Hand-over note: visit to a sensor house, drone enquiry

The customer builds gas, thermal and mapping sensors and sells them to fire brigades and grid operators. Their users want the sensor in the air minutes after the van stops. We would supply the aircraft and they would fit their sensors to it: a portable electric drone with two counter-rotating rotors on one upright axis. They expect to take 150 a year.

What they need:
- It carries 0.8 kg, hung underneath. Their sensor housings are 63 mm round, reach up to 100 mm below the airframe and have three M2.5 threads on a 40 mm circle, on posts that stand 23.3 mm above the rim.
- With no sensor fitted, it flies a camera of ours that looks anywhere from the horizon to straight down. The pilot also wants a fixed forward view.
- Ready to fly with that camera, it weighs 1,480 g.
- It hovers for 20 minutes with the camera and 10 with the full payload.
- The battery is 21.6 V nominal, to suit the chargers in the vans.
- Packed, it goes into a case compartment of 150 x 150 x 520 mm. Opened, it is at most 600 mm across, because it is launched through a roof hatch.
- It goes from case to ready in two minutes, by hand. The battery is changed by hand too, without disturbing the sensor.
- It works in rain, to IPX3.
- Landings are rough: allow twice the loaded weight, taken by half of the landing gear.
- Failed units are exchanged on the customer's own bench, where nobody solders.

Build cost should stay under 2,900 euros.

For whoever takes this on: we have the usual shop, with welding, sheet metal, machining, printing, painting and an electronics bench. Our suppliers cover casting, forging, moulding, composites, extrusion, springs, plating, grinding, circuit boards and catalogue parts.

---

**What has to be lifted, packed and landed**

The sensor takes the camera's place. On an airframe that I estimate at 1.6 kg, its 0.8 kg make 2.4 kg at take-off, or 23.5 N. A rough landing is twice that on two feet, so 23.5 N on each foot. The case allows 520 mm of length but only 150 mm of width, so everything has to fold along a slim body. At 150 a year and 2,900 euros, I can't spread many tools over the product.

**Battery on top, sensor below, rotors between**

With the battery and both motors underneath, no wire would have to pass the rotors. But the pack would then sit between body and sensor, and every battery change would disturb the sensor. I put each at its own end, and the supply has to cross both rotors.

Nested driven shafts would need slip rings for that. Instead, one hollow mast stands still and each rotor turns round it on its own motor. The mast is a 42CrMo4 tube, 16.97 mm outside and 14 mm inside, 163 mm long. Aluminium of the same section has a third of the stiffness, and stiffness counts here: two blades at 4,000 rpm, the controller's cap, pass 133 times a second, and the halves must not sway at that rate.

**How large a rotor the case allows**

The blades fold down at hinges 46 mm from the axis. A 600 mm rotor would fill the opened limit, but its lower blades would hang about 48 mm below the tail. The packed length would then be 515 mm of the 520 allowed. I choose 488 mm, and the folded blades end above the tail's tip.

I estimate 31 N from the pair at 3,600 rpm, which is 1.3 times the loaded weight, at 0.45 N m per rotor. The motors give 0.5 N m continuously and 0.85 N m at peak. A 50 mm stator fits the 69 mm body, so the motors need no gearing. Shaft power is 2 x 0.45 N m x 377 rad/s = 339 W.

Six 21700 cells in series give 21.6 V and 5 Ah. Both motors at peak draw about 45 A, and the cells are good for 60 A.

**Steering with two servos**

Full pitch control of both rotors takes three servos each, six in all. The cost aim rules that out. Rotor speed gives lift and yaw, so the swashplates only have to tilt, and two servos each work both of them. One steered rotor would be simpler still, but it leaves about half the steering moment.

A horn of 13.3 mm at 20 degrees moves 4.5 mm. On a ring arm of 27.3 mm that is about 9.5 degrees of tilt. Stall torque of 0.5 N m gives 37.6 N at the horn. The blades' feathering moment has still to be measured in flight, but on the stand first: if it beats the servos, the drone falls. The controller keeps the two servos together within a 20-degree circle, as the link eyes run out of lean beyond it.

**Blades that flap, fold and stay up when stopped**

I estimate a blade's pull at 160 N in hover at 2,700 rpm. At 4,500 rpm that becomes 160 x (4,500/2,700)² = 444 N. The blade's root is 4 mm thick and 13 mm wide, less a 4.48 mm bore: 444 N / 34 mm² = 13 MPa. At the bore's edge it is three to four times that, up to 52 MPa, against some 100 MPa at which moist PA6-GF30 breaks. Fatigue and creep aren't shown yet, so the blades need a long spin test on the stand. Grip, knuckle and bolts add an estimated 170 N, so the spindle's M3 thread sees 614 N / 5.03 mm² = 122 MPa.

Hand-laid carbon would be lighter, but it means 600 lay-ups a year. Two moulds, one for each hand, give repeatable blades in PA6-GF30 and suit the cost aim.

One hinge serves for flapping and folding. A spring plunger catches a stopped blade, which would otherwise drop to its folded position. The upper blades rest 9 degrees below level. The lower ones rest at 6.5, because they have to pass over the antennas.

**Milled metal, printed shells**

Mounts, hubs, grips, swashplate rings and links are 7075, turned or milled from stock. These quantities don't pay for casting dies, and the bearing seats would need machining anyway. The ten painted shells are printed in ASA. Ten moulds for 150 sets a year would load every drone with tooling cost. Printing asks for flat standing faces and sloped undersides.

**Ends that come off by hand**

Battery and undercarriage each go on with an M64 x 1 ring. A 3 mm dowel and a keyed 60 A connector allow only one position, and an O-ring brakes the ring against shaking loose. The sensor's three screws are reached through windows in the undercarriage's coupling once that is off.

The camera's leads part at a six-pole plug in the tail, and a sensor's leads take the same one. Wired straight through, every sensor would need an undercarriage of its own, as nobody on the customer's bench solders. A slack loop lets the tail down by 30 mm to reach the plug, so the tail is the last piece of the undercarriage to go on. Silicone grease in the plug keeps out what rains in at the collar.

**Legs and antennas**

Four legs slope at 37 degrees and put opposite toes 492 mm apart. The toe is 207 mm out from its hinge: 23.5 N x 0.207 m = 4.9 N m. The lock is a sprung hexagonal pin of 7 mm, which I estimate at 14 N m. The carbon tube, 5 x 3 mm, sees 4.1 N m where it leaves its root. Divided by 10.7 mm³ that is about 385 MPa, which calls for a proof load. Two antennas fold along the front legs on O-ring friction. They end 134 mm from their hinges. With 30 mm more of empty radome, a drooping lower blade might clear them by only 2 mm at the worst tolerances, with the loaded drone standing. As they lean by 35 degrees, the shorter ones add 30 x 0.8 = 24 mm of height, which makes 26 mm.

**The tilting camera**

The camera sits in a drum on one side of the tail, directly on a gimbal motor. A 5 g camera 20 mm off the axis needs 0.001 N m; the motor gives 0.015 continuously. The forward camera is fixed behind glass in the body.

**Rain: two dry rooms and drained motors**

Sealing a turning rotor against the mast would add drag and wear. I let the motor bays get wet and drain, with sealed bearings and varnished windings. The upper bulkhead and the mast flange are closed decks that keep this water off the electronics. A rubber slinger on the lower rotor roofs the body's mouth.

**Wires, assembly and service**

Supply, throttle and data leads run down the mast. The servo leads enter by a 5.5 mm window. All of them end in plugs that pass the bore and are reached through a hatch in the back of the body.

Servos and swashplates go on the mast first, then the upper unit, then the lower unit from below. Undercarriage, battery and blades follow. For service, with pitch links, plugs and clamp bolts undone, both units slide off the mast. The middle housing and the swashplates follow, and then the servos come off with their leads.

**Check against the brief**

- Payload 0.8 kg: thrust is 1.3 times the weight by estimate; to be tested on a stand.
- Sensor fit: met in size, with three M2.5 screws on a 40 mm circle, a rim of 63 mm and 146.3 - 3 - 120 = 23.3 mm above it for the posts. The airframe's end is 120 mm above the ground, so a 100 mm sensor has 20 mm below it before the legs bend. A rough landing may use up most of that; to be tested, and if the sensor touches, the leg tubes must be stiffer. Its leads take the plug that the camera's leave free, so nothing is soldered.
- Camera view: met, from 20 degrees up to 90 down, with a fixed forward camera. The tilting camera looks out at right angles to the forward one, so the drone turns to aim it.
- Mass 1,480 g: missed. I estimate 1,685 g, 14% over. The cells alone are 414 g and the mast 92 g. Even without the mast it would be 113 g over, so I ask the buyer: will 1,685 g do?
- Hover: about 9 A with the camera gives 27 minutes with a fifth held back. Power rises as weight to the 1.5, so loaded it is 9 x (23.5/16.5)^1.5 = 15 A, which gives 16. Both to be tested.
- 21.6 V: met, with 6 x 3.6 V. The vans' chargers also need a lead, not in the model yet, to the pack's keyed connector.
- Packed size: met at 128 x 128 x 467 mm, or 505 - 20 = 485 mm long with a 100 mm sensor. The folded blades make it far wider than the 69 mm body.
- Opened size: met, 492 mm over the feet.
- Two minutes by hand: to be tested, with four blades, four legs and two antennas to open. The battery changes by hand and leaves the sensor alone: met.
- IPX3: to be tested, first at the boards, whose room is open to the collar below. If water reaches them, they must be coated.
- Landing: the lock has margin by estimate; the leg tube is to be proof-loaded.
- Exchange without soldering: met for whole units and servos, which unplug. An antenna is changed together with its leg, as its lead is soldered in and its plug doesn't pass the 3 mm eye of the clip there. The tail camera is changed together with the tail, whose leads unplug.
- Cost: not costed yet. Parts, work and a share of the moulds must be added up against the 2,900 euros before release. Two servos, printed shells and moulded blades serve it.

Two weak spots remain:
- I estimate the first bending mode with payload at 155 Hz, against 150 Hz blade passing at 4,500 rpm. The controller therefore caps both rotors at 4,000 rpm: 133 Hz is 14% below the mode, and lift is still 31 x (4,000/3,600)² = 38 N. Blades and wires are sized for 4,500 rpm all the same. The mode needs a tap test before loaded flight.
- A sudden full steering step may knock the lower blades' latches for a few turns. The controller therefore spreads a full step over 0.1 s, which is 4.5 turns at 2,700 rpm, though it then answers gusts later. The latch steps should be inspected after the flight test; if they are marked, the step gets longer still.

Next steps, which the model that follows can't settle; all three hold up its release:

1. Do the stand and tap tests, and those for rain, landing and unpacking.
2. Get the buyer's answer on mass.
3. Add up the cost.

design.py (build123d, millimetres) builds the pieces and their assembly, and ends with product, the parts list, where each made piece names the folder of its shop programs. Its other words: bodies: what moves as one, the first standing still; joins: how the copies of a body hold; joints: a tree, each at 0 in the pose drawn; stops: copies that meet at the end of a range; loops: pins that close a linkage; springs: their two ends; cables: drawn only; order: each copy with the way it comes from, and how far; show: about six seconds of the product at work; yearly: how many are made in a year; spec: the ratings, loads, sizes and flows of such a product; drives: what moves each axis; tools: tool points with their payload; balances: it walks, flies, swims or balances. Part 1 of 4:

FILE: design.py
"""Portable coaxial-rotor drone.

From the top: battery canister, upper motor, upper rotor, two swashplates with their servos, lower rotor,
lower motor and electronics, leg collar, camera tail. The mast stands still and carries the wires.
"""
import math
from typing import NamedTuple

from build123d import *


# ---------------------------------------------------------------- main axes
MID_Z = 275  # servo plane, half way between the rotors
ROTOR_GAP = 64
ROTOR_RADIUS = 244
ROTOR_AZIMUTHS = (-155, -87)  # upper, lower
CONING = 3.5  # the blades stand this far up
BODY_D = 69
WALL = 1.3  # of the printed shells
SEAM_W, SEAM_DEPTH, CAN_SEAM_Z, BODY_SEAM_Z = 0.5, 0.3, 7, -7.8  # the fine line above each lock ring
PLAY = 0.04  # comes off a shaft that slides or is bonded in its bore
PRESS = 0.02  # comes off a bore that a bought ring or pin is pressed into
BOND = 0.03  # gap for retaining compound

# ---------------------------------------------------------------- threads and small hardware
PITCH = {2: 0.4, 2.5: 0.45, 3: 0.5, 4: 0.7}
CLEAR = {2: 2.2, 2.5: 2.7, 3: 3.2}
CAP_HEAD = {2: (3.8, 1.5), 2.5: (4.5, 2), 3: (5.5, 2.5)}  # head, key
TAPPING_D, TAPPING_PILOT, TAPPING_CLEAR, TAPPING_HEAD = 2.2, 1.7, 2.4, 4.2
SUNK_HEAD = 4.5  # ISO 10642 M2
BUTTON_HEAD = {2: (3.5, 1.3, 1.3), 3: (5.7, 1.65, 2)}  # head, height, key
CLIP_T, CLIP_SLOT = 1, 1.1  # DIN 471, shaft of 17
SHIM_T, LEAD_IN = 0.5, 0.3
FRICTION_RING, FRICTION_SQUEEZE = (6, 1), 0.2  # O-ring in the side of an antenna's hinge
FRICTION_SEAT_D = FRICTION_RING[0] + 2 * FRICTION_RING[1] - 0.1  # its recess grips it

# ---------------------------------------------------------------- motor: z from the rotor plane toward the motor
# The first bending mode lies at 155 Hz or more with the payload, and at 185 without; the blades pass at 105 Hz in loaded hover, and at 133 at the controller's cap of 4,000 rpm.
MAST_D, MAST_BORE, MAST_PLAY, MAST_MOUTH = 17, 14, 0.03, 0.5  # every plug of the harness passes the bore
SLEEVE_BORE = MAST_D + 0.5  # turns round the mast without touching
MOTOR_BEARING = (20, 27, 4)  # 6704
BELL_D, BELL_Z, BELL_T = 56, 19, 2.5
BELL_NOSE_Z, BELL_WAIST_D, BELL_SHOULDER_D = 9.5, 20, 22
BELL_VENT_COUNT, BELL_VENT_D, BELL_VENT_R = 8, 12, 18.8
SLINGER, SLINGER_Z = (28, 35, 1), 5.9  # rubber ring as it sits, stretched into a groove of the lower bell; it roofs the body's mouth, and throws the rain off
YOKE_BORE, YOKE_Z, MAGNET_BORE = 53.6, 19.8, 50.6
STATOR_D, STATOR_BORE, STATOR_Z, STATOR_STACK, WINDING = 50, 30, 24.2, 8, 2
MOUNT_Z, MOUNT_LIP_D, MOUNT_NECK_D, MOUNT_D, MOUNT_W, MOUNT_FLANGE_Z, MOUNT_FACE = 22, 25.2, 32, 40, 32.4, 34.7, 38.5
MOUNT_BOLT_R, MOUNT_BOLT_ANGLES = 17.5, (30, 150, 210, 330)
MOUNT_DRAIN_D, MOUNT_DRAIN_Z = 2, -1.6  # from the motor's face; lets out what runs down the mast
MOUNT_BORE, SLEEVE_D = MOTOR_BEARING[1] - PRESS, MOTOR_BEARING[0] - BOND  # the inner rings slide on, and are bonded under the wave washer's preload
BEARING_SPACER = 3.5
BEARING_Z = (22.8, 22.8 + MOTOR_BEARING[2] + BEARING_SPACER)
BEARING_END = BEARING_Z[1] + MOTOR_BEARING[2]
SLEEVE_CLIP, SLEEVE_CLIP_SLOT = (19.2, 22.7, 1.2), 1.3  # snap ring SW 20, which has no lugs
SLEEVE_CLIP_Z, SLEEVE_END = BEARING_END + SHIM_T, 37.2

# ---------------------------------------------------------------- bulkheads and lock rings: z from the motor's face outward
SPIGOT_Z = BEARING_END - MOUNT_FACE  # the spigot centres the motor and holds its bearings in
# Each end of the mast lies in a ribbed saddle, against a lip. Two bolts draw a loose cap on to it, and lie in notches of the mast
BOSS_D, EAR, SADDLE_W, SPLIT, MAST_SOCKET, SOCKET_LIP, SOCKET_LIP_D = 21, (24.6, 9), 28, 2, 11, 1.2, 15
PINCH_X, PINCH_Z, PINCH_CLEAR, PINCH_WAY, MAST_NOTCH = 9.3, (6.4, 8.7), 3.2, 4.8, (8, 2.5)  # heights: upper, lower
RIB_T, SPINE_T, RIB_ROOT, RIB_BOSS_D, MILL_R = 2, 4, (13.6, 3), 5, 1.6
FLANGE_D, FLANGE_WEB, FLANGE_T, FLANGE_HUB_D, FLANGE_RIM_D, FLANGE_SADDLE, FLANGE_RIB_T = 58.6, 1.2, 3.6, 26, 54.4, (29.6, 11), 2.5  # it roofs the electronics
DECK_SEAL, DECK_SEAL_DEPTH, DECK_SEAL_W, DECK_SEAL_BORE = (56, 1.5), 1.2, 2, 58.9  # O-ring between flange and body shell
PHASE_R, PHASE_STEP, PHASE_ANGLES, PHASE_HOLE_D, PHASE_BUSH = 24, 14, (-17, 0), 4.2, (3, 4.4, 5.4, 3)  # rubber bushes seal the phases: bore, body, flange, length
COLUMN_R, COLUMN_D, COLUMN_PAD_D, HIGH_SPACER, BOARD_T, BOARD_D, BOARD_HOLE_D = 25.5, 5, 6.2, (6, 7.2), 1.2, 58, 8
GROMMET_D, GROMMET_H, GROMMET_FOOT, GROMMET_WAIST, GROMMET_GATE = 8, 9, 5.5, 6.5, 5.5  # each board floats on four, and carries no load
DECK_T, SEAT_D, SEAT_H, RIM_BORE, RIM_H, SHELL_SCREW_Z = 1.4, 64.8, 9, 60, 16, 4.8
LEDGE_T, LEDGE_D, COLUMN_TAB_W, SPOKE_W = 3, 58, 9, 6.4  # the lower bulkhead is open in the middle
LOCK_THREAD, LOCK_PITCH, LOCK_RELIEF_Z, LOCK_RELIEF, LOCK_RELIEF_D = 64, 1, 9.4, 2, 62.2  # M64 x 1, greased
RING_BRAKE, RING_MOUTH_D, RING_MOUTH_H = (62, 1.5), 64.8, 2.2  # O-ring in the thread's relief; the ring's mouth squeezes it, and can't shake loose
RING_Z, RING_H, RING_LIP, RING_LIP_D = 9.2, 11.3, 2, 60
FLUTES, FLUTE_D, FLUTE_DEPTH = 60, 2.5, 0.45
COUPLING_Z, COUPLING_FACE, COUPLING_WEB, COUPLING_BORE, COUPLING_FLANGE_D = 12.4, 20.8, 2.5, 56, 62.6
COUPLING_BOSS_D, COUPLING_BOSS_H, COUPLING_BOLT_R, COUPLING_WINDOW_D, COUPLING_WINDOW_R, SMALL_WINDOW = 23, 1.8, 25.5, 15.5, 19.9, (10, 17.2)
COUPLING_SEAL, SEAL_DEPTH, SEAL_W, SEAL_LEAD = (58, 1), 0.8, 1.5, (0.45, 0.8)  # O-ring, its groove, and the lead-in of its bore
ACCESS_PLUG = (PINCH_WAY + 0.2, 6)  # reaches through the housing, and seals in the bulkhead's rim
# A module turned wrongly rests on the connector's key 8.3 from home; the dowel enters at 7.2, and the thread only at 4.6
CONNECTOR_D, CONNECTOR_L, CONNECTOR_FLAT, CONNECTOR_COLLAR = 19, 17, 0.8, (21, 1)
NOSE_D, NOSE_TOP, NOSE_PILOT, SOCKET_FLANGE, SOCKET_POST_X, POST_D = 16, 29.6, 3, (8, 2), 15.4, 5.4
KEY_D, KEY_L, KEY_R = 3, 12, 22.5  # dowel that clocks a module
THIRDS = (90, 210, 330)
DIAGONALS = (45, 135, 225, 315)
MAST_END, BOSS_TOP = ROTOR_GAP / 2 + MOUNT_FACE + MAST_SOCKET, MAST_SOCKET + SOCKET_LIP
TOP_DECK_Z = MID_Z + ROTOR_GAP / 2 + MOUNT_FACE
FLANGE_Z = MID_Z - ROTOR_GAP / 2 - MOUNT_FACE
LOW_DECK_Z = FLANGE_Z - BOSS_TOP - HIGH_SPACER[1] - 2 * GROMMET_H
FLIGHT_BOARD_Z = LOW_DECK_Z + GROMMET_FOOT
POWER_BOARD_Z = FLIGHT_BOARD_Z + GROMMET_H
ESC_SIZE, UPPER_ESC_Y, LOWER_ESC_X = (13, 26, 5), -17.5, -18  # each lies next to its motor

# ---------------------------------------------------------------- rotor head: x along the blade
HUB_D, HUB_W, HUB_H, HUB_BOSS_X, HUB_BOSS_W, HUB_PILOT_D, HUB_PILOT_H, HUB_BOLT_R = 29, 24, 9, 19.9, 8, 19.3, 1.2, 11.8
GRIP_BEARING, THRUST_W, GRIP_SPACER = (4, 8, 3), 3.5, 6
GRIP_BORE = GRIP_BEARING[1] + BOND
SPINDLE_L, SPINDLE_THREAD, SPINDLE_PILOT = 25, 4, 7  # the pilot takes the bending, the thread only the pull
GRIP_X, GRIP_LIP_X, GRIP_LIP_D = 20.2, 21.4, 5
GRIP_D, GRIP_W, GRIP_H, LEVER_T = 13.4, 12.2, 10.4, 3
ARM_R, ARM_D, PITCH_LEAD = 16, 5, 49  # the pitch link leads its blade by about as much as the flapping lags
FOLD_R, FOLD_FLOOR, FORK_END, FORK_CORNER, FORK_GAP = 46, 4.8, 5.8, 2, 8.2
HINGE_D, FOLD_BUSH, LAG_BUSH, FOLD_BOLT, LAG_BOLT = 3, (4, 5.5, 6), (3, 4.5, 3), (18, 12), (16, 10)  # bolts: length, and how much of it is plain
FOLD_SLEEVE_L = FORK_GAP - 0.02  # the fold bolt, at 1 N m, clamps the cheeks on this sleeve, and leaves the knuckle 0.18 of end float
KNUCKLE_W, FLAP_UP, DROOP = 8, 14, (9, 6.5)  # stopped, a blade rests on its latch: upper, lower; the lower passes over the antennas of the standing drone
LATCH, LATCH_PIN_D, LATCH_TRAVEL, LATCH_SUNK = (3, 7), 1.8, 2, 0.3  # spring plunger in the knuckle; pushed in, it lets the blade fold
LATCH_R, LATCH_ANGLE, LATCH_NOTCH_X = 5.4, 28, 2.9  # from the fold bolt
FOLD_DOWN = 2 * math.degrees(math.atan(FOLD_FLOOR / (GRIP_H / 2)))
LAG_X, LAG_END, LAG, LAG_CORNER, LAG_PLAY = 13, 4.5, 15, 1.5, 0.1  # the root is milled to thickness; the bolt takes up the play, and sets the friction
ROOT_T, ROOT_W, ROOT_R, ROOT_L, ROOT_CHAMFER, HEEL_PLAY = 4, 13, 6.1, 7, 1.2, 0.3
BLADE_X = FOLD_R + LAG_X
# radius, chord, pitch angle, thickness, rise of the pitch axis
BLADE_ROWS = [(72, 19, 12, 4, 1.2), (79, 30, 19, 3.6, 3.6), (88, 39, 21, 3.2, 6), (102, 42, 20, 3, 7.4), (122, 41, 17, 2.7, 7.2),
              (146, 37, 14.5, 2.4, 5.6), (172, 32, 12.5, 2.1, 3.6), (198, 26, 11, 1.9, 1.6), (220, 20, 10, 1.7, -0.1), (234, 14, 9, 1.5, -1.2),
              (241, 9, 9, 1.3, -1.8), (ROTOR_RADIUS, 5, 9, 1.1, -2)]
BLADE_AXIS, BLADE_CAMBER, BLADE_LAND = 0.42, 0.035, 0.95  # the trailing edge is this thick to fill

# ---------------------------------------------------------------- swashplates: z from the ball's centre toward the rotor
SWASH_Z, SWASH_TILT = 13.5, 10
BALL_D, BALL_SLEEVE_D, BALL_TOP, MAST_GROOVE_D = 21, 18.6, 5.5, 16.2
BALL_SEAT_D, BALL_SEAT_W = 23, 2.5
SWASH_BEARING = (25, 32, 4)  # 6705
SWASH_SHOULDER_D, SWASH_LIP_D, SWASH_ARM_TOP, SWASH_FOOT = 26.6, 21.8, -3.9, -5.7
CONTROL_R, CONTROL_DROP, LUG_T, CONTROL_LUG_R, PITCH_LUG_R = 27.3, 3.5, 3.5, 2.2, 2.4
TURNING_D, TURNING_BORE, TURNING_LIP, TURNING_LIP_D, PITCH_LUG_L = 34, SWASH_BEARING[1] + BOND, 0.8, 30.6, 7
EYE_BALL_D, EYE_D, EYE_W, EYE_SCREW_L = 4, 5, 4.4, 8
EYE_BALL_W, EYE_CONE_D, EYE_CONE_LAND = 3, 3.8, 0.2  # a spacer cone at each side of the ball lets the link lean, and keeps the guide link on its bush
LINK_T, LINK_EYE_D, LINK_BOSS_D, LINK_WAIST, BUSH_D = 2, 6.6, 5.6, 3, 3
PITCH_X, PITCH_LINK_L = ARM_R / math.tan(math.radians(PITCH_LEAD)), ROTOR_GAP / 2 - SWASH_Z
SERVO_LINK_L = SWASH_Z - CONTROL_DROP

# ---------------------------------------------------------------- servos: the first turns about y, the second is the first turned over
SERVO_SIZE, SERVO_X, SERVO_Y, SERVO_AXIS_X = (23.5, 16.8, 8), -4.7, 9.7, 14
SERVO_LUG_Y, SERVO_LUG_OUT, SERVO_LUG_T, SERVO_TRAVEL = SERVO_Y + 4.6, 2.3, 1, 20
SERVO_LUGS = [(SERVO_X - SERVO_LUG_OUT, SERVO_LUG_Y), (SERVO_X + SERVO_SIZE[0] + SERVO_LUG_OUT, SERVO_LUG_Y)]
HORN_T, SPLINE_D = 3, 4
FRAME_HUB_D, FRAME_H, FRAME_PAD_D, FRAME_ARM_W, FRAME_BOSS = 19, 10.6, 5, 3, 2.5
DOG_D, DOG_L, DOG_SCREW_L = 2, 0.75, 4  # ISO 4028 M3; its point keys the frame to the mast
BOWL_SCREW_R, BOWL_SCREW_ANGLES, BOWL_SCREW_Z, BOWL_POST_D = 29.3, (-45, 90, 180), 18.3, 5.8
SERVO_TURN = -95  # of the frame about the mast

# ---------------------------------------------------------------- shells: radius, height
HOUSING_ROWS = [(16.2, -29.4), (25.5, -25.5), (31.3, -19), (34, -9.5), (BODY_D / 2, 0)]  # from the upper bulkhead
HOUSING_VENT_D, HOUSING_VENT_ANGLES = 3.5, (-135, -15, 105)
BOWL_SEAM = (34.2, -13)  # from the servo plane
UPPER_BOWL_ROWS = [BOWL_SEAM, (34.9, -5), (35, 4), (33.6, 13), (30.7, 18.8), (28.2, 21.3), (25.7, 22.9)]  # the mouths pass the pitch links
LOWER_BOWL_ROWS = [(25.8, -23), (28.6, -21), (32.3, -17), BOWL_SEAM]
# from the lower bulkhead: height, half width, front, back, fullness
BODY_ROWS = [(z, a, -a, a, n) for z, a, n in [(-SEAT_H, BODY_D / 2, 2), (-3, BODY_D / 2, 2), (4, 32.8, 2.4), (12, 31.4, 3.1), (30, 31.4, 3.2),
                                              (49, 31.4, 3.1), (56, 31.2, 2.5), (62, 27.8, 2.1), (66, 22.5, 2), (68.2, 15.7, 2)]]
POD_Z, POD_SIZE, POD_CORNER, POD_Y, POD_RIM, POD_LID_T = 43, 50, 22, -33, 2.5, 4
BEZEL, BEZEL_DROP, BEZEL_H, GLASS = (29, 25), 5, 0.8, (23, 14, 1)
POD_SCREWS = [(-13.5, 12), (13.5, 12), (-11, -14.8), (11, -14.8)]
POD_SCREW_SEAT = 2.2
FRONT_CAMERA, FRONT_CAMERA_Y = (12, 12, 4.5), -30.8
RADIO, RADIO_Z, RADIO_Y, RADIO_SCREW_X = (28, 9, 6.5), 13, -32.2, 9
BODY_PORTS = [(-5.5, 48, 2.5, 4), (-5.5, 41, 2.5, 4), (-13, 41, 1.2, 4)]  # vents of the lower motor: y, z, width, height
DECK_RING_H, DECK_RING_LEAD = 4.6, (0.5, 1)  # the shell's seat for the deck seal
BODY_DRAINS, BODY_DRAIN, BODY_OUTLET_Z = (0, 45, 135), (8, 2.5), 52  # azimuths and size; level with the flange they drain the motor's bay, higher up they let its air out
BODY_SLOT, BODY_SLOT_DEPTH = (-18.5, 7, 2.4, 5), 0.5  # x, z, width, height; blind, as the barometer breathes through the tail's drain
CAMERA_WAY_D, CAMERA_WAY_Z, CAMERA_CHANNEL_W, RADIO_WAY = 6, 28.5, 3, (10, 5)  # each passes its lead's plug, under the flange
HATCH, HATCH_OPENING, HATCH_Y, HATCH_Z, HATCH_SCREW_X = (43, 33, 1.6), (30, 26), 32.4, 19.5, 18.8  # over the plugs and the mast's clamp
GASKET_W, GASKET_T, GASKET_SEAT, GASKET_CORNER = 2, 1.5, 1, 5  # foam frame in a rebate round the opening

# ---------------------------------------------------------------- battery: z from the canister's underside
CAN_Z = TOP_DECK_Z + COUPLING_FACE
CAN_D, CAN_H, CAN_WALL, CAN_FLOOR = 70, 114, 1.5, 2
PANEL_R, PANEL_W, PANEL_Z, PANEL_RAMP = 39, 56, (4, 107), 5
LABEL_ANGLES, LABEL_Z, STRIP_ANGLE, HOOK_ANGLES, HOOK_Z = (3, 25), ((16, 40), (70, 97)), 26.5, (28, 37, 40), (15, 55, 95)
RECESS, RECESS_Z, RECESS_Y, CAN_FLAT_Y = (18, 36), 60.5, -32, -30.6
GAUGE, GAUGE_Z = (9, 14), 67
SWITCH, SWITCH_Z, SWITCH_TRAVEL, SWITCH_LEVER, SLIDER = (8.6, 4.4, 4.5), 53, 2, (2, 1.5, 2.6), (9, 11, 3)
CELL_D, CELL_L, CELL_R, POLE_D = 21.2, 70.2, 21.9, 9  # 21700
INSULATOR = (11.5, 20.2, 0.3)  # covers the can's rim round each plus pole
THERMISTOR_CELL, THERMISTOR_Z, THERMISTOR = 3, 45, (20, 0.5, 7)  # film on the cell's inner side: degrees, thickness, height
VENT_D, VENT_Z, MEMBRANE = 3, 92, (8, 0.3)  # lets the warm air out of the sealed canister
HOLDER_H, HOLDER_FLOOR, HOLDER_VENT_D = 6, 1.6, 9
STRAP_W, STRAP_T, TAB_L, SENSE_R, SWITCH_WIRE_R = 8, 0.3, 12, 15.4, 26.5
SWITCH_NOTCH = (5.2, -27.2)  # width and floor; holders and board pass the switch and its lead
CELL_Z = CAN_FLOOR + HOLDER_FLOOR
PACK_TOP = CELL_Z + CELL_L + HOLDER_FLOOR
PACK_SPACER, BATTERY_BOARD_T, BATTERY_BOARD_D = 3, 1.6, 60
CAP_BAND_H, CAP_H, CAP_FLAT_R, CAP_SPIGOT = 11, 25, 18, 4
CAP_ROWS = [(33.8, CAP_BAND_H), (32.8, 17.5), (30, 22), (24.5, 24.4), (CAP_FLAT_R, CAP_H)]
SNAP_SPAN, SNAP_T, SNAP_BARB, SNAP_DROP = 20, 1, 0.5, 20
CAP_SEAL, CAP_SEAL_DEPTH, CAP_SEAL_W, CAP_SEAL_Z, CAP_SEAL_LEAD = (64, 1.5), 1.2, 2, -2.9, (0.5, 1.2)
CAP_LUG, CAP_SCREW_Z, CAP_WASHER, CAP_SCREW_SEAT = (16, 28.5, 11), -7.5, (2.2, 4.6, 0.5), 0.3  # lug: degrees, inner radius, drop; its screw fixes the compass's heading
CAP_SHELF = (20, 31.2, 4.5)  # degrees, inner radius, depth under the mouth; the lug of a cap that is put on reversed stands on it
GNSS_W, GNSS_HOLES, GNSS_Z, GNSS_PEG_D = 36, 30, 16, 3  # the peg stands in the notch of its board

# ---------------------------------------------------------------- legs
SPIDER_Z = LOW_DECK_Z - COUPLING_FACE
HINGE_R, HINGE_Z, LEG_SLOPE, LEG_OFFSET, LEG_FOLD = 39, 139, 37, 5.3, 120
LEG_AZIMUTHS = (-45, -135, 135, 45)  # the first two carry antennas
LEG_ROOT_W, LEG_ROOT_R, LEG_ROOT_L, LEG_ROOT_H, LEG_SOCKET, LEG_CHAMFER = 7, 6.2, 44, 7.4, 17, 1
TUBE_D, TUBE_BORE, ANKLE_S, FOOT_SOCKET = 5, 3, 200.5, 12
ANKLE_Z = HINGE_Z - ANKLE_S * math.sin(math.radians(LEG_SLOPE)) - LEG_OFFSET * math.cos(math.radians(LEG_SLOPE))
FOOT_ROWS = [(17, 11.5, 10.4), (27, 16, 7), (38, 22, 4.4), (46, 25, 2.8), (50, 23, 1.8)]  # from the ankle: reach, width, height
SPIDER_WEB, SPIDER_BORE, SPIDER_D, SPIDER_H, SPIDER_TIP_R, CHEEK_T = 3, 57, 60.6, 14, 45.5, 3.5
CLEVIS_GAP = LEG_ROOT_W + 0.2
CLEVIS_W = CLEVIS_GAP + 2 * CHEEK_T
LOCK_AF, LOCK_D, LOCK_TRAVEL, LOCK_HEAD_D, LOCK_HEAD_T = 7, 5, 4, 9, 1.2  # the hexagon bears 14 N m
BUTTON_D, BUTTON_BORE, BUTTON_SKIRT, BUTTON_L = 9, 7.4, 3.2, 8
LOCK_SPRING_D, LOCK_SPRING_WIRE, LOCK_SPRING_L = 6.4, 0.45, LOCK_TRAVEL + BUTTON_SKIRT
COLLAR_D, TAIL_D, TAIL_Z = 68, 63, 120

# ---------------------------------------------------------------- antennas: x along the leg
CLIP_S, CLAMP_S, SPLAY, ANTENNA_LEAN = 54, 142, 13.5, 4
CLAMP_L, CLAMP_W, CLAMP_CAP_H, CLAMP_CAP_R, CLAMP_SPLIT, CLAMP_SCREW_Y = 14, 15, 5.5, 4.5, 0.2, 5
ANTENNA_PIVOT, TONGUE_R, TONGUE_T, ANTENNA_L, ANTENNA_FOLD = 14, 5.3, 6, 134, 87.7  # a drooping lower blade passes over their tips
ANTENNA_ROWS = [(8, 10.6, 14), (26, 10.6, 13.7), (58, 10.2, 13.2), (108, 8.8, 11.4), (128, 8.1, 10.4)]  # height, thickness, width; the second is the seam
RADOME_WALL, RADOME_SPIGOT, TONGUE_PLAY = 1, 6, 0.25
ANTENNA_TIP = [(131, 7.2, 9), (133, 5.4, 6.5), (ANTENNA_L, 3, 3.7)]
ELEMENT, ELEMENT_Z = (0.8, 3.6, 62), 12
COAX_WAY_D, COAX_WAY, COAX_BEND_Z = 2.6, (0.4, 0, 0.9), 15  # the lead runs up beside the element, and is soldered to its middle before the radome goes on
COAX_D, CLIP_L, CLIP_EYE_Z = 1.8, 7, 12.5

# ---------------------------------------------------------------- tail: z from its top
TAIL_ROWS = [(-82, 18, -29.5, -4, 3.5), (-78, 20, -31, -3.5, 3.5), (-68, 21, -31.6, -2.5, 3.5), (-50, 22, -32, -0.5, 3.3),
             (-35, 23, -32.4, 6, 3), (-20, 26, -32.4, 18, 2.4), (-7, 30, -32, 29, 2.05), (0, TAIL_D / 2, -TAIL_D / 2, TAIL_D / 2, 2)]
BAY_Y, BAY_Z, TILT_Z = -6, -7, -36
FACET_Y, FACET_Z, FACET_W, FACET_BEVEL, FACET_ROOF = -30, -37, 19, 25, 45
TAIL_POST_R, TAIL_POST_D = 20, 6.5
DRAIN_D, DRAIN_Y = 2.5, -12  # lets out what rains in at the collar
TAIL_PLUG, TAIL_PLUG_AT = (4, 9, 12), (3.5, -12.1, -19)  # two halves, drawn as one; the lower is glued to the rib under the front post
DRUM_D, DRUM_Y, DRUM_EDGE, DRUM_MOUTH_D = 52, (-5.4, 18), 5, 36
TILT_MOTOR_D, TILT_MOTOR_L, TILT_FLANGE_D, TILT_FLANGE_T, TILT_BOLT_R, TILT_OUTPUT_R = 23, 12, 34, 1.5, 14.3, 6
LENS_D, LENS_L, LENS_Y, LENS_R = 13, 13, 6, 26.4

UP = (Align.CENTER, Align.CENTER, Align.MIN)
DOWN = (Align.CENTER, Align.CENTER, Align.MAX)
FROM_LEFT = (Align.MIN, Align.CENTER)


# ================================================================ modelling aids
class Bore(NamedTuple):
    """A hole from a point on a face: drilled, reamed, tapped through, tapped blind, or flat-bottomed; lead is the chamfer at its mouth."""
    at: tuple
    along: tuple
    d: float
    depth: float
    kind: str = "drill"
    lead: float = 0


def polar(r, angle, *z):
    return (r * math.cos(math.radians(angle)), r * math.sin(math.radians(angle)), *z)


def facing(point, direction):
    """A place whose z points along the direction."""
    return Plane(point, z_dir=direction).location


def cut_bores(bores):
    for b in bores:
        with Locations(facing(b.at, b.along)):
            Cylinder(b.d / 2, b.depth, align=UP, mode=Mode.SUBTRACT)
            if b.kind == "blind tap":
                Cylinder((b.d - PITCH[b.d]) / 2, b.depth + 3 * PITCH[b.d], align=UP, mode=Mode.SUBTRACT)
            if b.lead:
                Cone(b.d / 2 + b.lead, b.d / 2, b.lead, align=UP, mode=Mode.SUBTRACT)


def outline(points, plane=Plane.XZ):
    """A closed sketch; a third number makes the way to that point an arc of that radius."""
    with BuildSketch(plane) as sketch:
        with BuildLine():
            for a, b in zip(points, [*points[1:], points[0]]):
                RadiusArc(a[:2], b[:2], b[2]) if len(b) > 2 else Line(a[:2], b[:2])
        make_face()
    return sketch.sketch


def band(r0, r1, z0, z1):
    return [(r0, z0), (r1, z0), (r1, z1), (r0, z1)]


def turned(points):
    with BuildPart() as part:
        revolve(outline(points), Axis.Z)
    return part.part


def sector(points, start, end):
    """A half section swept about z between two azimuths."""
    with BuildPart() as part:
        revolve(outline(points, Plane.XZ.rotated((0, 0, start))), Axis.Z, end - start)
    return part.part


def inset(rows, wall):
    """Points one wall inside a rising outline."""
    inner = []
    for k, (r, z) in enumerate(rows):
        (r0, z0), (r1, z1) = rows[max(k - 1, 0)], rows[min(k + 1, len(rows) - 1)]
        run = math.hypot(r1 - r0, z1 - z0)
        inner.append((r - wall * (z1 - z0) / run, z + wall * (r1 - r0) / run))
    return inner


def curved_wall(outer, inner):
    with BuildSketch(Plane.XZ) as sketch:
        with BuildLine():
            Spline(*outer)
            Line(outer[-1], inner[-1])
            Spline(*inner)
            Line(inner[0], outer[0])
        make_face()
    return sketch.sketch


def oval(plane, a, b, n):
    """A section of half axes a and b; n = 2 is an ellipse, 4 a rounded square."""
    turns = [k * math.pi / 16 for k in range(32)]
    radii = [(abs(math.cos(t)) ** n + abs(math.sin(t)) ** n) ** (-1 / n) for t in turns]
    points = [plane.from_local_coords((a * r * math.cos(t), b * r * math.sin(t))) for r, t in zip(radii, turns)]
    return Face(Wire([Edge.make_spline(points, periodic=True, parameters=list(range(33)))]))


def even(rows, count):
    """Rows at even steps on smooth curves that do not overshoot the given ones."""
    steps = [math.hypot(b[0] - a[0], b[1] - a[1]) for a, b in zip(rows, rows[1:])]
    rates = [[(v - u) / h for u, v in zip(a, b)] for a, b, h in zip(rows, rows[1:], steps)]
    slopes = [rates[0], *([2 * p * q / (p + q) if p * q > 0 else 0 for p, q in zip(a, b)] for a, b in zip(rates, rates[1:])), rates[-1]]
    out = []
    for i in range(count):
        s, k = i * sum(steps) / (count - 1), 0
        while k < len(steps) - 1 and s > steps[k]:
            s, k = s - steps[k], k + 1
        t, h = s / steps[k], steps[k]
        out.append([(1 + 2 * t) * (1 - t) ** 2 * a + t * (1 - t) ** 2 * h * p + t * t * (3 - 2 * t) * b + t * t * (t - 1) * h * q
                    for a, b, p, q in zip(rows[k], rows[k + 1], slopes[k], slopes[k + 1])])
    return out


def hull(rows, wall=0, count=18):
    """A smooth body through rows of height, half width, front, back and fullness; with a wall, the room inside it."""
    rows = even(rows, count)
    inner = inset([(r[1], r[0]) for r in rows], wall)
    with BuildPart() as body:
        loft([oval(Plane((0, (y0 + y1) / 2, z)), a, (y1 - y0) / 2 - (half - a), n) for (_, half, y0, y1, n), (a, z) in zip(rows, inner)])
    return body.part


def rib(start, end, thickness):
    run = Vector(end) - Vector(start)
    with Locations(Vector(start) + run / 2):
        SlotCenterToCenter(run.length, thickness, rotation=math.degrees(math.atan2(run.Y, run.X)))


def milled(plan):
    """A pocket's plan with the corners that a cutter leaves."""
    return offset(offset(plan, -MILL_R, mode=Mode.PRIVATE), MILL_R, mode=Mode.PRIVATE)


def countersink(angle, z):
    """A radial hole for an M2 countersunk screw in a shell's skirt."""
    with Locations(facing(polar(BODY_D / 2, angle, z), polar(1, angle, 0))):
        CounterSinkHole(CLEAR[2] / 2, SUNK_HEAD / 2 + 0.05, 3, 90)


# ================================================================ mast, bulkheads, lock rings
MAST_R = (MAST_D - MAST_PLAY) / 2
MAST_HALF = [(MAST_R, MAST_END - LEAD_IN), (MAST_R - LEAD_IN, MAST_END), (MAST_BORE / 2 + MAST_MOUTH, MAST_END), (MAST_BORE / 2, MAST_END - MAST_MOUTH)]
MAST_PROFILE = [*MAST_HALF, *[(r, -z) for r, z in MAST_HALF[::-1]]]
MAST_CLIP_Z = SWASH_Z + BALL_TOP
MAST_NOTCH_Z = [side * (MAST_END - MAST_SOCKET + z) for side, z in zip((1, -1), PINCH_Z)]
SERVO_WIRE_D, SERVO_WIRE_ANGLE, DOG_ANGLE, DOG_Z = 5.5, 135, -25, 2.2  # the window passes a servo's plug
WIRE_BUSH = (2.4, SERVO_WIRE_D + 0.2, 2.5)  # slit, so that it comes off the leads
MAST_BORES = [Bore(polar(MAST_D / 2, SERVO_WIRE_ANGLE + SERVO_TURN, 0), polar(-1, SERVO_WIRE_ANGLE + SERVO_TURN, 0), SERVO_WIRE_D, 3),
              Bore(polar(MAST_D / 2, DOG_ANGLE + SERVO_TURN, DOG_Z), polar(-1, DOG_ANGLE + SERVO_TURN, 0), DOG_D + 0.1, 2)]


def make_mast():
    with BuildPart() as mast:
        revolve(outline(MAST_PROFILE), Axis.Z)
        for side, notch_z in zip((1, -1), MAST_NOTCH_Z):
            revolve(outline(band(MAST_GROOVE_D / 2, MAST_D, side * MAST_CLIP_Z, side * (MAST_CLIP_Z + CLIP_SLOT))), Axis.Z, mode=Mode.SUBTRACT)
            with Locations((0, 0, notch_z)), PolarLocations(MAST_NOTCH[0] + MAST_D / 2, 2):
                Box(MAST_D, MAST_D, MAST_NOTCH[1], mode=Mode.SUBTRACT)
        cut_bores(MAST_BORES)
    return mast.part


SPIGOT_PROFILE = [(MAST_D / 2, LEAD_IN), (MAST_D / 2 + LEAD_IN, 0), (MOUNT_LIP_D / 2, 0), (MOUNT_LIP_D / 2, SPIGOT_Z),
                  ((MOUNT_BORE - PLAY) / 2 - LEAD_IN, SPIGOT_Z), ((MOUNT_BORE - PLAY) / 2, SPIGOT_Z + LEAD_IN), ((MOUNT_BORE - PLAY) / 2, 0)]
SOCKET_PROFILE = [(SOCKET_LIP_D / 2, MAST_SOCKET), (MAST_D / 2, MAST_SOCKET)]
MOTOR_SCREWS = [polar(MOUNT_BOLT_R, a) for a in MOUNT_BOLT_ANGLES]
MOTOR_SCREW_BORES = [Bore((*p, BOSS_TOP), (0, 0, -1), CLEAR[2.5], BOSS_TOP) for p in MOTOR_SCREWS]
COLUMNS = [polar(COLUMN_R, a) for a in DIAGONALS]
PHASES = [[polar(PHASE_R, a + k * PHASE_STEP) for k in (-1, 0, 1)] for a in PHASE_ANGLES]
MAST_CAP_H = (2 * (PINCH_Z[0] - DECK_T), 2 * (BOSS_TOP - PINCH_Z[1]))


def half_boss(side, width, ear):
    """The plan of a saddle or cap on that side of the x axis."""
    with BuildSketch() as plan:
        Circle(BOSS_D / 2)
        Rectangle(width, 2 * ear)
        with Locations((0, side * (SPLIT + BOSS_D / 2))):
            Rectangle(width, BOSS_D, mode=Mode.INTERSECT)
    return plan.sketch


def pinch_holes(y, z, d, depth, kind="drill"):
    """Entered at y, toward the mast."""
    return [Bore((s * PINCH_X, y, z), (0, -math.copysign(1, y), 0), d, depth, kind) for s in (1, -1)]


MAST_CAP_BORES = (pinch_holes(EAR[1], 0, 2.5, EAR[1] - SPLIT, "tap"), pinch_holes(EAR[1], 0, CLEAR[2.5], EAR[1] - SPLIT))


def mast_cap(k):
    with BuildPart() as cap:
        extrude(half_boss(1, *EAR), MAST_CAP_H[k] / 2, both=True)
        fillet(cap.edges().filter_by(Axis.Z).filter_by(lambda e: abs(e.center().X) < MAST_D / 2), MILL_R)
        Cylinder(MAST_D / 2, MAST_CAP_H[k], mode=Mode.SUBTRACT)
        cut_bores(MAST_CAP_BORES[k])
    return cap.part


def make_upper_mast_cap():  # it has the bolts' threads
    return mast_cap(0)


def make_lower_mast_cap():  # with it off, the harness's plugs come out sideways to the hatch
    return mast_cap(1)


FLANGE_PROFILE = [*SPIGOT_PROFILE, (FLANGE_D / 2 - LEAD_IN, 0), (FLANGE_D / 2, LEAD_IN), (FLANGE_D / 2, BOSS_TOP), (SOCKET_LIP_D / 2, BOSS_TOP), *SOCKET_PROFILE]
DECK_GROOVE = band(DECK_SEAL_BORE / 2 - DECK_SEAL_DEPTH, FLANGE_D, (FLANGE_T - DECK_SEAL_W) / 2, (FLANGE_T + DECK_SEAL_W) / 2)
MAST_SEAL = (MAST_D, 1)
MAST_SEAL_GROOVE = band(0, MAST_D / 2 + SEAL_DEPTH, (FLANGE_T - SEAL_W) / 2, (FLANGE_T + SEAL_W) / 2)
FLANGE_BORES = [*MOTOR_SCREW_BORES, *[Bore((*p, FLANGE_WEB), (0, 0, -1), PHASE_HOLE_D, FLANGE_WEB) for p in PHASES[1]]]
FLANGE_JIG_BORES = [*[Bore((*p, BOSS_TOP), (0, 0, -1), 3, 8, "blind tap") for p in COLUMNS],
                    *pinch_holes(-FLANGE_SADDLE[1], PINCH_Z[1], 2.5, FLANGE_SADDLE[1] - SPLIT, "tap"),
                    *[Bore((0, s * FLANGE_D / 2, MOUNT_DRAIN_Z), (0, -s, 0), MOUNT_DRAIN_D, (FLANGE_D - MOUNT_LIP_D) / 2 + 0.5) for s in (1, -1)]]


def make_mast_flange():
    with BuildSketch() as frame:  # saddle, and a rib from it to each column
        add(half_boss(-1, *FLANGE_SADDLE))
        for x, y in COLUMNS:
            rib((math.copysign(RIB_ROOT[0], x), -RIB_ROOT[1]), (x, y), FLANGE_RIB_T)
        with Locations(*MOTOR_SCREWS):
            Circle(RIB_BOSS_D / 2)
        with Locations(*COLUMNS):
            Circle(COLUMN_PAD_D / 2)
    with BuildSketch() as around:
        Circle(FLANGE_D)
        add(frame.sketch, mode=Mode.SUBTRACT)
    with BuildSketch() as panels:
        Circle(FLANGE_RIM_D / 2)
        Circle(FLANGE_HUB_D / 2, mode=Mode.SUBTRACT)
        add(frame.sketch, mode=Mode.SUBTRACT)
    with BuildPart() as flange:
        revolve(outline(FLANGE_PROFILE), Axis.Z)
        for groove in (DECK_GROOVE, MAST_SEAL_GROOVE):
            revolve(outline(groove), Axis.Z, mode=Mode.SUBTRACT)
        for plan, floor in ((around, FLANGE_T), (panels, FLANGE_WEB)):
            extrude(Pos(0, 0, floor) * milled(plan.sketch), BOSS_TOP, dir=(0, 0, 1), mode=Mode.SUBTRACT)
        cut_bores([*FLANGE_BORES, *FLANGE_JIG_BORES])
    return flange.part


RIM_PROFILE = [(SEAT_D / 2 - 0.4, 0), (SEAT_D / 2, 0.4), (SEAT_D / 2, LOCK_RELIEF_Z), (LOCK_THREAD / 2, LOCK_RELIEF_Z), (LOCK_THREAD / 2, RIM_H - 0.7), (LOCK_THREAD / 2 - 0.7, RIM_H)]
BULKHEAD_PROFILE = [*SPIGOT_PROFILE, *RIM_PROFILE, (SOCKET_LIP_D / 2, RIM_H), *SOCKET_PROFILE]
LOWER_BULKHEAD_PROFILE = [(SOCKET_LIP_D / 2, 0), *RIM_PROFILE, (SOCKET_LIP_D / 2, RIM_H)]
SOCKET_POSTS, KEY_POST = [(s * SOCKET_POST_X, 0) for s in (1, -1)], (-KEY_R, 0)
SHELL_SCREW_ANGLES = [a + 180 for a in THIRDS]
KEY_BORE = Bore((*KEY_POST, RIM_H), (0, 0, -1), KEY_D + 0.1, 8, "flat", 0.6)
RIM_JIG_BORES = [*[Bore(polar(SEAT_D / 2, a, SHELL_SCREW_Z), polar(-1, a, 0), 2, 3, "tap") for a in SHELL_SCREW_ANGLES],
                 *[Bore((*p, RIM_H), (0, 0, -1), 2, 4.8, "blind tap") for p in SOCKET_POSTS]]
BULKHEAD_BORES = [*MOTOR_SCREW_BORES, *[Bore((*p, DECK_T), (0, 0, -1), PHASE_HOLE_D, DECK_T) for p in PHASES[0]]]
PINCH_RIM_Y = round(math.sqrt((SEAT_D / 2) ** 2 - PINCH_X ** 2), 1)
PINCH_BORES, PINCH_WAYS = pinch_holes(PINCH_RIM_Y, PINCH_Z[0], PINCH_CLEAR, PINCH_RIM_Y - SPLIT), pinch_holes(BODY_D / 2, PINCH_Z[0], PINCH_WAY, 8)
COLUMN_BORES = [Bore((*p, LEDGE_T), (0, 0, -1), CLEAR[3], LEDGE_T) for p in COLUMNS]


def dish(*stays):
    """The plan of a pocket inside a bulkhead's rim, round the posts for a module's socket and key."""
    with BuildSketch() as plan:
        Circle(RIM_BORE / 2)
        with Locations(SOCKET_POSTS[0]):
            Circle(POST_D / 2, mode=Mode.SUBTRACT)
        with Locations((-(SOCKET_POST_X + KEY_R) / 2, 0)):
            SlotCenterToCenter(KEY_R - SOCKET_POST_X, POST_D, mode=Mode.SUBTRACT)
        for sketch in stays:
            add(sketch, mode=Mode.SUBTRACT)
    return plan.sketch


def cut_rim():
    """Thread relief, lead-in of the seal, and the holes for shell, socket and key."""
    revolve(outline(band(LOCK_RELIEF_D / 2, SEAT_D, LOCK_RELIEF_Z, LOCK_RELIEF_Z + LOCK_RELIEF)), Axis.Z, mode=Mode.SUBTRACT)
    revolve(outline([(RIM_BORE / 2, RIM_H - SEAL_LEAD[1]), (RIM_BORE / 2 + SEAL_LEAD[0], RIM_H), (RIM_BORE / 2, RIM_H)]), Axis.Z, mode=Mode.SUBTRACT)
    cut_bores([KEY_BORE, *RIM_JIG_BORES])


def make_bulkhead():  # its deck is shut, so that the speed controller lies dry
    with BuildSketch() as frame:  # saddle, with a rib to the rim on five sides
        add(half_boss(1, SADDLE_W, EAR[1]))
        rib((-RIM_BORE / 2, SPLIT + RIB_T / 2), (RIM_BORE / 2, SPLIT + RIB_T / 2), RIB_T)
        rib((0, EAR[1]), (0, RIM_BORE / 2), SPINE_T)
        for x, y in MOTOR_SCREWS[2:]:
            root = Vector(math.copysign(RIB_ROOT[0], x), RIB_ROOT[1])
            rib(root, root + (Vector(x, y) - root).normalized() * RIM_BORE / 2, RIB_T)
        with Locations(*MOTOR_SCREWS):
            Circle(RIB_BOSS_D / 2)
    with BuildPart() as bulkhead:
        revolve(outline(BULKHEAD_PROFILE), Axis.Z)
        extrude(Pos(0, 0, BOSS_TOP) * dish(), RIM_H, mode=Mode.SUBTRACT)
        extrude(Pos(0, 0, DECK_T) * milled(dish(frame.sketch)), RIM_H, dir=(0, 0, 1), mode=Mode.SUBTRACT)
        cut_rim()
        cut_bores([*BULKHEAD_BORES, *PINCH_BORES, *PINCH_WAYS])
    return bulkhead.part


def make_lower_bulkhead():  # a finger reaches the payload's plug through it
    with BuildSketch() as ledge:  # a tab for each column, and a spoke for each post
        Circle(RIM_BORE / 2)
        Circle(LEDGE_D / 2, mode=Mode.SUBTRACT)
        for points, width in ((COLUMNS, COLUMN_TAB_W), (SOCKET_POSTS, SPOKE_W)):
            for p in points:
                rib(p, Vector(p).normalized() * RIM_BORE / 2, width)
    with BuildPart() as bulkhead:
        revolve(outline(LOWER_BULKHEAD_PROFILE), Axis.Z)
        extrude(Pos(0, 0, LEDGE_T) * dish(), RIM_H, mode=Mode.SUBTRACT)
        extrude(milled(dish(ledge.sketch)), RIM_H, dir=(0, 0, 1), mode=Mode.SUBTRACT)
        cut_rim()
        cut_bores(COLUMN_BORES)
    return bulkhead.part


RING_TOP = RING_Z + RING_H
RING_RELIEF_Z, RING_RELIEF_D = RING_TOP - RING_LIP - 2, LOCK_THREAD + 0.4
RING_PROFILE = [(RING_MOUTH_D / 2 + LEAD_IN, RING_Z), (BODY_D / 2 - 0.4, RING_Z), (BODY_D / 2, RING_Z + 0.4), (BODY_D / 2, RING_TOP - 0.4), (BODY_D / 2 - 0.4, RING_TOP),
                (RING_LIP_D / 2, RING_TOP), (RING_LIP_D / 2, RING_TOP - RING_LIP), (LOCK_THREAD / 2, RING_TOP - RING_LIP), (LOCK_THREAD / 2, RING_Z + RING_MOUTH_H),
                (RING_MOUTH_D / 2, RING_Z + RING_MOUTH_H), (RING_MOUTH_D / 2, RING_Z + 2 * LEAD_IN)]
FLUTE_R = BODY_D / 2 + FLUTE_D / 2 - FLUTE_DEPTH

def make_lock_ring():
    with BuildPart() as ring:
        revolve(outline(RING_PROFILE), Axis.Z)
        revolve(outline(band(RING_LIP_D / 2, RING_RELIEF_D / 2, RING_RELIEF_Z, RING_TOP - RING_LIP)), Axis.Z, mode=Mode.SUBTRACT)
        with BuildSketch(Plane.XY.offset(RING_Z)):
            with PolarLocations(FLUTE_R, FLUTES):
                Circle(FLUTE_D / 2)
        extrude(amount=RING_H, mode=Mode.SUBTRACT)
    return ring.part


COUPLING_UNDER = COUPLING_FACE - COUPLING_WEB
COUPLING_TOP = COUPLING_FACE + COUPLING_BOSS_H
COLLAR_SEAT_R, COLLAR_SEAT_Z = CONNECTOR_COLLAR[0] / 2 + 0.1, COUPLING_FACE + CAN_FLOOR - CONNECTOR_COLLAR[1] - 0.1  # in the battery, the lower cell holder keeps the plug down
COUPLING_SEAL_Z, COUPLING_SEAL_D = COUPLING_Z + 1, RIM_BORE - 2 * SEAL_DEPTH
COUPLING_PROFILE = [(COUPLING_BORE / 2, COUPLING_Z), (RIM_BORE / 2 - 0.45, COUPLING_Z), (RIM_BORE / 2 - 0.05, COUPLING_Z + 0.4), (RIM_BORE / 2 - 0.05, RIM_H),
                    (COUPLING_FLANGE_D / 2, RIM_H), (COUPLING_FLANGE_D / 2, RING_TOP - RING_LIP), (RING_LIP_D / 2 - 0.15, RING_TOP - RING_LIP),
                    (RING_LIP_D / 2 - 0.15, COUPLING_FACE), ((COUPLING_BOSS_D - PLAY) / 2, COUPLING_FACE), ((COUPLING_BOSS_D - PLAY) / 2, COUPLING_TOP - 0.4),
                    ((COUPLING_BOSS_D - PLAY) / 2 - 0.4, COUPLING_TOP), (COLLAR_SEAT_R, COUPLING_TOP), (COLLAR_SEAT_R, COLLAR_SEAT_Z), (NOSE_D / 2, COLLAR_SEAT_Z),
                    (NOSE_D / 2, COUPLING_UNDER), (COUPLING_BORE / 2, COUPLING_UNDER)]
COUPLING_BORES = [*[Bore(polar(COUPLING_BOLT_R, a, COUPLING_FACE), (0, 0, -1), CLEAR[2.5], COUPLING_WEB) for a in THIRDS],
                  *[Bore(polar(COUPLING_WINDOW_R, a + 180, COUPLING_FACE), (0, 0, -1), COUPLING_WINDOW_D, COUPLING_WEB) for a in THIRDS],
                  *[Bore(polar(SMALL_WINDOW[1], a, COUPLING_FACE), (0, 0, -1), SMALL_WINDOW[0], COUPLING_WEB) for a in THIRDS],
                  Bore((*KEY_POST, COUPLING_FACE), (0, 0, -1), KEY_D - PRESS, COUPLING_WEB, "ream")]


def flatted(d, z):
    """A round with the connector's keying flat."""
    with BuildSketch(Plane.XY.offset(z)) as sketch:
        Circle(d / 2)
        with Locations((d / 2 - CONNECTOR_FLAT, 0)):
            Rectangle(d, d, align=FROM_LEFT, mode=Mode.SUBTRACT)
    return sketch.sketch


def make_coupling():
    with BuildPart() as coupling:
        revolve(outline(COUPLING_PROFILE), Axis.Z)
        revolve(outline(band(COUPLING_SEAL_D / 2, RIM_BORE, COUPLING_SEAL_Z, COUPLING_SEAL_Z + SEAL_W)), Axis.Z, mode=Mode.SUBTRACT)
        extrude(flatted(CONNECTOR_D, COUPLING_UNDER), CONNECTOR_L, mode=Mode.SUBTRACT)
        cut_bores(COUPLING_BORES)
    return coupling.part


# ================================================================ motor
MOUNT_PROFILE = [(MOUNT_LIP_D / 2, MOUNT_Z), ((STATOR_BORE - PLAY) / 2 - 0.3, MOUNT_Z), ((STATOR_BORE - PLAY) / 2, MOUNT_Z + 0.3),
                 ((STATOR_BORE - PLAY) / 2, STATOR_Z + STATOR_STACK), (MOUNT_NECK_D / 2, STATOR_Z + STATOR_STACK), (MOUNT_NECK_D / 2, MOUNT_FLANGE_Z),
                 (MOUNT_D / 2, MOUNT_FLANGE_Z), (MOUNT_D / 2, MOUNT_FACE - 0.3), (MOUNT_D / 2 - 0.3, MOUNT_FACE), (MOUNT_BORE / 2 + 0.4, MOUNT_FACE),
                 (MOUNT_BORE / 2, MOUNT_FACE - 0.4), (MOUNT_BORE / 2, BEARING_Z[0]), (MOUNT_LIP_D / 2, BEARING_Z[0])]
MOUNT_BORES = [*[Bore((*p, MOUNT_FACE), (0, 0, -1), 2.5, MOUNT_FACE - MOUNT_FLANGE_Z, "tap") for p in MOTOR_SCREWS],
               *[Bore((0, s * MOUNT_W / 2, MOUNT_FACE + MOUNT_DRAIN_Z), (0, -s, 0), MOUNT_DRAIN_D, (MOUNT_W - MOUNT_BORE) / 2 + 0.5) for s in (1, -1)]]


def make_motor_mount():
    with BuildPart() as mount:
        revolve(outline(MOUNT_PROFILE), Axis.Z)
        Box(2 * MOUNT_D, MOUNT_W, MOUNT_FACE, align=UP, mode=Mode.INTERSECT)
        cut_bores(MOUNT_BORES)
    return mount.part


BELL_PROFILE = [(SLEEVE_BORE / 2, HUB_H / 2 - 1), ((HUB_PILOT_D - PLAY) / 2 - 0.2, HUB_H / 2 - 1), ((HUB_PILOT_D - PLAY) / 2, HUB_H / 2 - 0.8),
                ((HUB_PILOT_D - PLAY) / 2, HUB_H / 2), (HUB_D / 2, HUB_H / 2), (HUB_D / 2, BELL_Z), (BELL_D / 2, BELL_Z), (BELL_D / 2, YOKE_Z),
                ((YOKE_BORE - PLAY) / 2, YOKE_Z), ((YOKE_BORE - PLAY) / 2, BELL_Z + BELL_T - 0.3), ((YOKE_BORE - PLAY) / 2 - 0.3, BELL_Z + BELL_T),
                (BELL_SHOULDER_D / 2, BELL_Z + BELL_T), (BELL_SHOULDER_D / 2, BEARING_Z[0]), (SLEEVE_D / 2, BEARING_Z[0]),
                (SLEEVE_D / 2, SLEEVE_END - 0.3), (SLEEVE_D / 2 - 0.3, SLEEVE_END), (SLEEVE_BORE / 2, SLEEVE_END)]
BELL_TAPS = [Bore(polar(HUB_BOLT_R, a, HUB_H / 2), (0, 0, 1), 2.5, BELL_NOSE_Z - HUB_H / 2, "tap") for a in DIAGONALS]
BELL_VENTS = [Bore(polar(BELL_VENT_R, 360 * k / BELL_VENT_COUNT, BELL_Z + BELL_T), (0, 0, -1), BELL_VENT_D, BELL_T) for k in range(BELL_VENT_COUNT)]
SLEEVE_GROOVE_Z = (SLEEVE_CLIP_Z + SLEEVE_CLIP[2] - SLEEVE_CLIP_SLOT, SLEEVE_CLIP_Z + SLEEVE_CLIP[2])
SLINGER_GROOVE_Z = (SLINGER_Z - 0.05, SLINGER_Z + SLINGER[2] + 0.05)


def make_bell():
    with BuildPart() as bell:
        revolve(outline(BELL_PROFILE), Axis.Z)
        for d, heights in ((BELL_WAIST_D, (BELL_NOSE_Z, BELL_Z)), (SLEEVE_CLIP[0], SLEEVE_GROOVE_Z), (SLINGER[0], SLINGER_GROOVE_Z)):
            revolve(outline(band(d / 2, BELL_D, *heights)), Axis.Z, mode=Mode.SUBTRACT)
        cut_bores([*BELL_TAPS, *BELL_VENTS])
    return bell.part


SPACER_PROFILE = band(MOUNT_LIP_D / 2, MOTOR_BEARING[1] / 2 - 0.05, 0, BEARING_SPACER)


def make_bearing_spacer():
    return turned(SPACER_PROFILE)


def make_stator():
    """Wound lamination stack, 24 slots."""
    with BuildPart() as stator:
        revolve(outline(band(STATOR_BORE / 2, STATOR_D / 2, STATOR_Z, STATOR_Z + STATOR_STACK)), Axis.Z)
        with BuildSketch(Plane.XY.offset(STATOR_Z - WINDING)):
            with PolarLocations(20.8, 24):
                Rectangle(6, 3.8)
        extrude(amount=STATOR_STACK + 2 * WINDING)
    return stator.part


def make_magnet_ring():
    """Steel yoke with 28 bonded magnets."""
    with BuildPart() as ring:
        revolve(outline(band(YOKE_BORE / 2, BELL_D / 2, YOKE_Z, STATOR_Z + STATOR_STACK + 1)), Axis.Z)
        with BuildSketch(Plane.XY.offset(STATOR_Z - 0.5)):
            with PolarLocations(MAGNET_BORE / 2, 28):
                Rectangle(1.8, 4.4, align=FROM_LEFT)
        extrude(amount=STATOR_STACK + 1)
    return ring.part


# ================================================================ rotor head
HUB_BORES = [Bore(polar(HUB_BOLT_R, a, HUB_H / 2), (0, 0, -1), CLEAR[2.5], HUB_H) for a in DIAGONALS]
SPINDLE_X = HUB_BOSS_X - SPINDLE_PILOT
SPINDLE_BORES = [b for s in (1, -1) for b in (Bore((s * HUB_BOSS_X, 0, 0), (-s, 0, 0), GRIP_BEARING[0], SPINDLE_PILOT, "flat", LEAD_IN),
                                              Bore((s * SPINDLE_X, 0, 0), (-s, 0, 0), 3, SPINDLE_X - SLEEVE_BORE / 2 + 0.5, "tap"))]


def make_hub():
    with BuildPart() as hub:
        with BuildSketch() as plan:
            Circle(HUB_D / 2)
            Rectangle(2 * HUB_D, HUB_W, mode=Mode.INTERSECT)
            Rectangle(2 * HUB_BOSS_X, HUB_BOSS_W)
            fillet(plan.vertices().filter_by(lambda v: abs(v.X) < HUB_BOSS_X - 1 and abs(v.Y) > 1), 3.2)
            Circle(SLEEVE_BORE / 2, mode=Mode.SUBTRACT)
        extrude(amount=HUB_H / 2, both=True)
        cut_bores([Bore((0, 0, HUB_H / 2), (0, 0, -1), HUB_PILOT_D, HUB_PILOT_H, "flat", LEAD_IN), *HUB_BORES, *SPINDLE_BORES])
    return hub.part


FORK_X, GRIP_END, ARM_X = FOLD_R - FOLD_FLOOR, FOLD_R + FORK_END, PITCH_X + EYE_W / 2
ARM_BORE = Bore((ARM_X, ARM_R, 0), (1, 0, 0), 2, GRIP_X + LEVER_T - ARM_X, "tap")
FOLD_BORE = Bore((FOLD_R, -GRIP_W / 2, 0), (0, 1, 0), HINGE_D, GRIP_W, "ream")
FORK_LEAD, LATCH_STEP_Z = 0.5, [polar(LATCH_R, LATCH_ANGLE - droop)[1] - LATCH_PIN_D / 2 for droop in DROOP]


def make_grip():
    shoulder = math.sqrt((GRIP_D / 2) ** 2 - (GRIP_H / 2) ** 2)
    with BuildPart() as grip:
        with BuildSketch(Plane.YZ.offset(GRIP_X)):
            Circle(GRIP_D / 2)
            Rectangle(GRIP_W, GRIP_H, mode=Mode.INTERSECT)
        extrude(amount=GRIP_END - GRIP_X)
        for s in (1, -1):  # the corners pass the blade's root as it folds
            extrude(outline([(GRIP_END - FORK_CORNER, s * GRIP_H / 2), (GRIP_END, s * GRIP_H / 2), (GRIP_END, s * (GRIP_H / 2 - FORK_CORNER))]), GRIP_W, both=True, mode=Mode.SUBTRACT)
        extrude(outline([(shoulder, -GRIP_H / 2), (ARM_R, -ARM_D / 2), (ARM_R, ARM_D / 2), (shoulder, GRIP_H / 2)], Plane.YZ.offset(GRIP_X)), LEVER_T, dir=(1, 0, 0))
        with BuildSketch(Plane.YZ.offset(ARM_X)):  # the arm reaches back to the pitch link
            with Locations((ARM_R, 0)):
                Circle(ARM_D / 2)
        extrude(amount=GRIP_X + LEVER_T - ARM_X)
        with Locations((FORK_X, 0, 0)):
            Box(GRIP_END, FORK_GAP, GRIP_D, align=(Align.MIN, Align.CENTER, Align.CENTER), mode=Mode.SUBTRACT)
        extrude(outline([(GRIP_END - FORK_LEAD, FORK_GAP / 2), (GRIP_END, FORK_GAP / 2 + FORK_LEAD), (GRIP_END, -FORK_GAP / 2 - FORK_LEAD), (GRIP_END - FORK_LEAD, -FORK_GAP / 2)],
                        Plane.XY), GRIP_H, both=True, mode=Mode.SUBTRACT)
        for turn, step_z in zip((0, 180), LATCH_STEP_Z):  # the latch rests on a step; the second serves the lower rotor, whose grips lie upside down
            with Locations(Rot(turn, 0, 0) * Pos(FOLD_R + LATCH_NOTCH_X, 0, step_z)):
                Box(FORK_END, GRIP_W, GRIP_H, align=(Align.MIN, Align.MIN, Align.MIN), mode=Mode.SUBTRACT)
        cut_bores([Bore((FORK_X, 0, 0), (-1, 0, 0), GRIP_BORE, FORK_X - GRIP_LIP_X), Bore((GRIP_LIP_X, 0, 0), (-1, 0, 0), GRIP_LIP_D, 2), ARM_BORE, FOLD_BORE])
    return grip.part


LAG_GAP, LAG_FLOOR = ROOT_T + LAG_PLAY, LAG_X - ROOT_R - HEEL_PLAY
LATCH_X, LATCH_Z = polar(LATCH_R, LATCH_ANGLE)
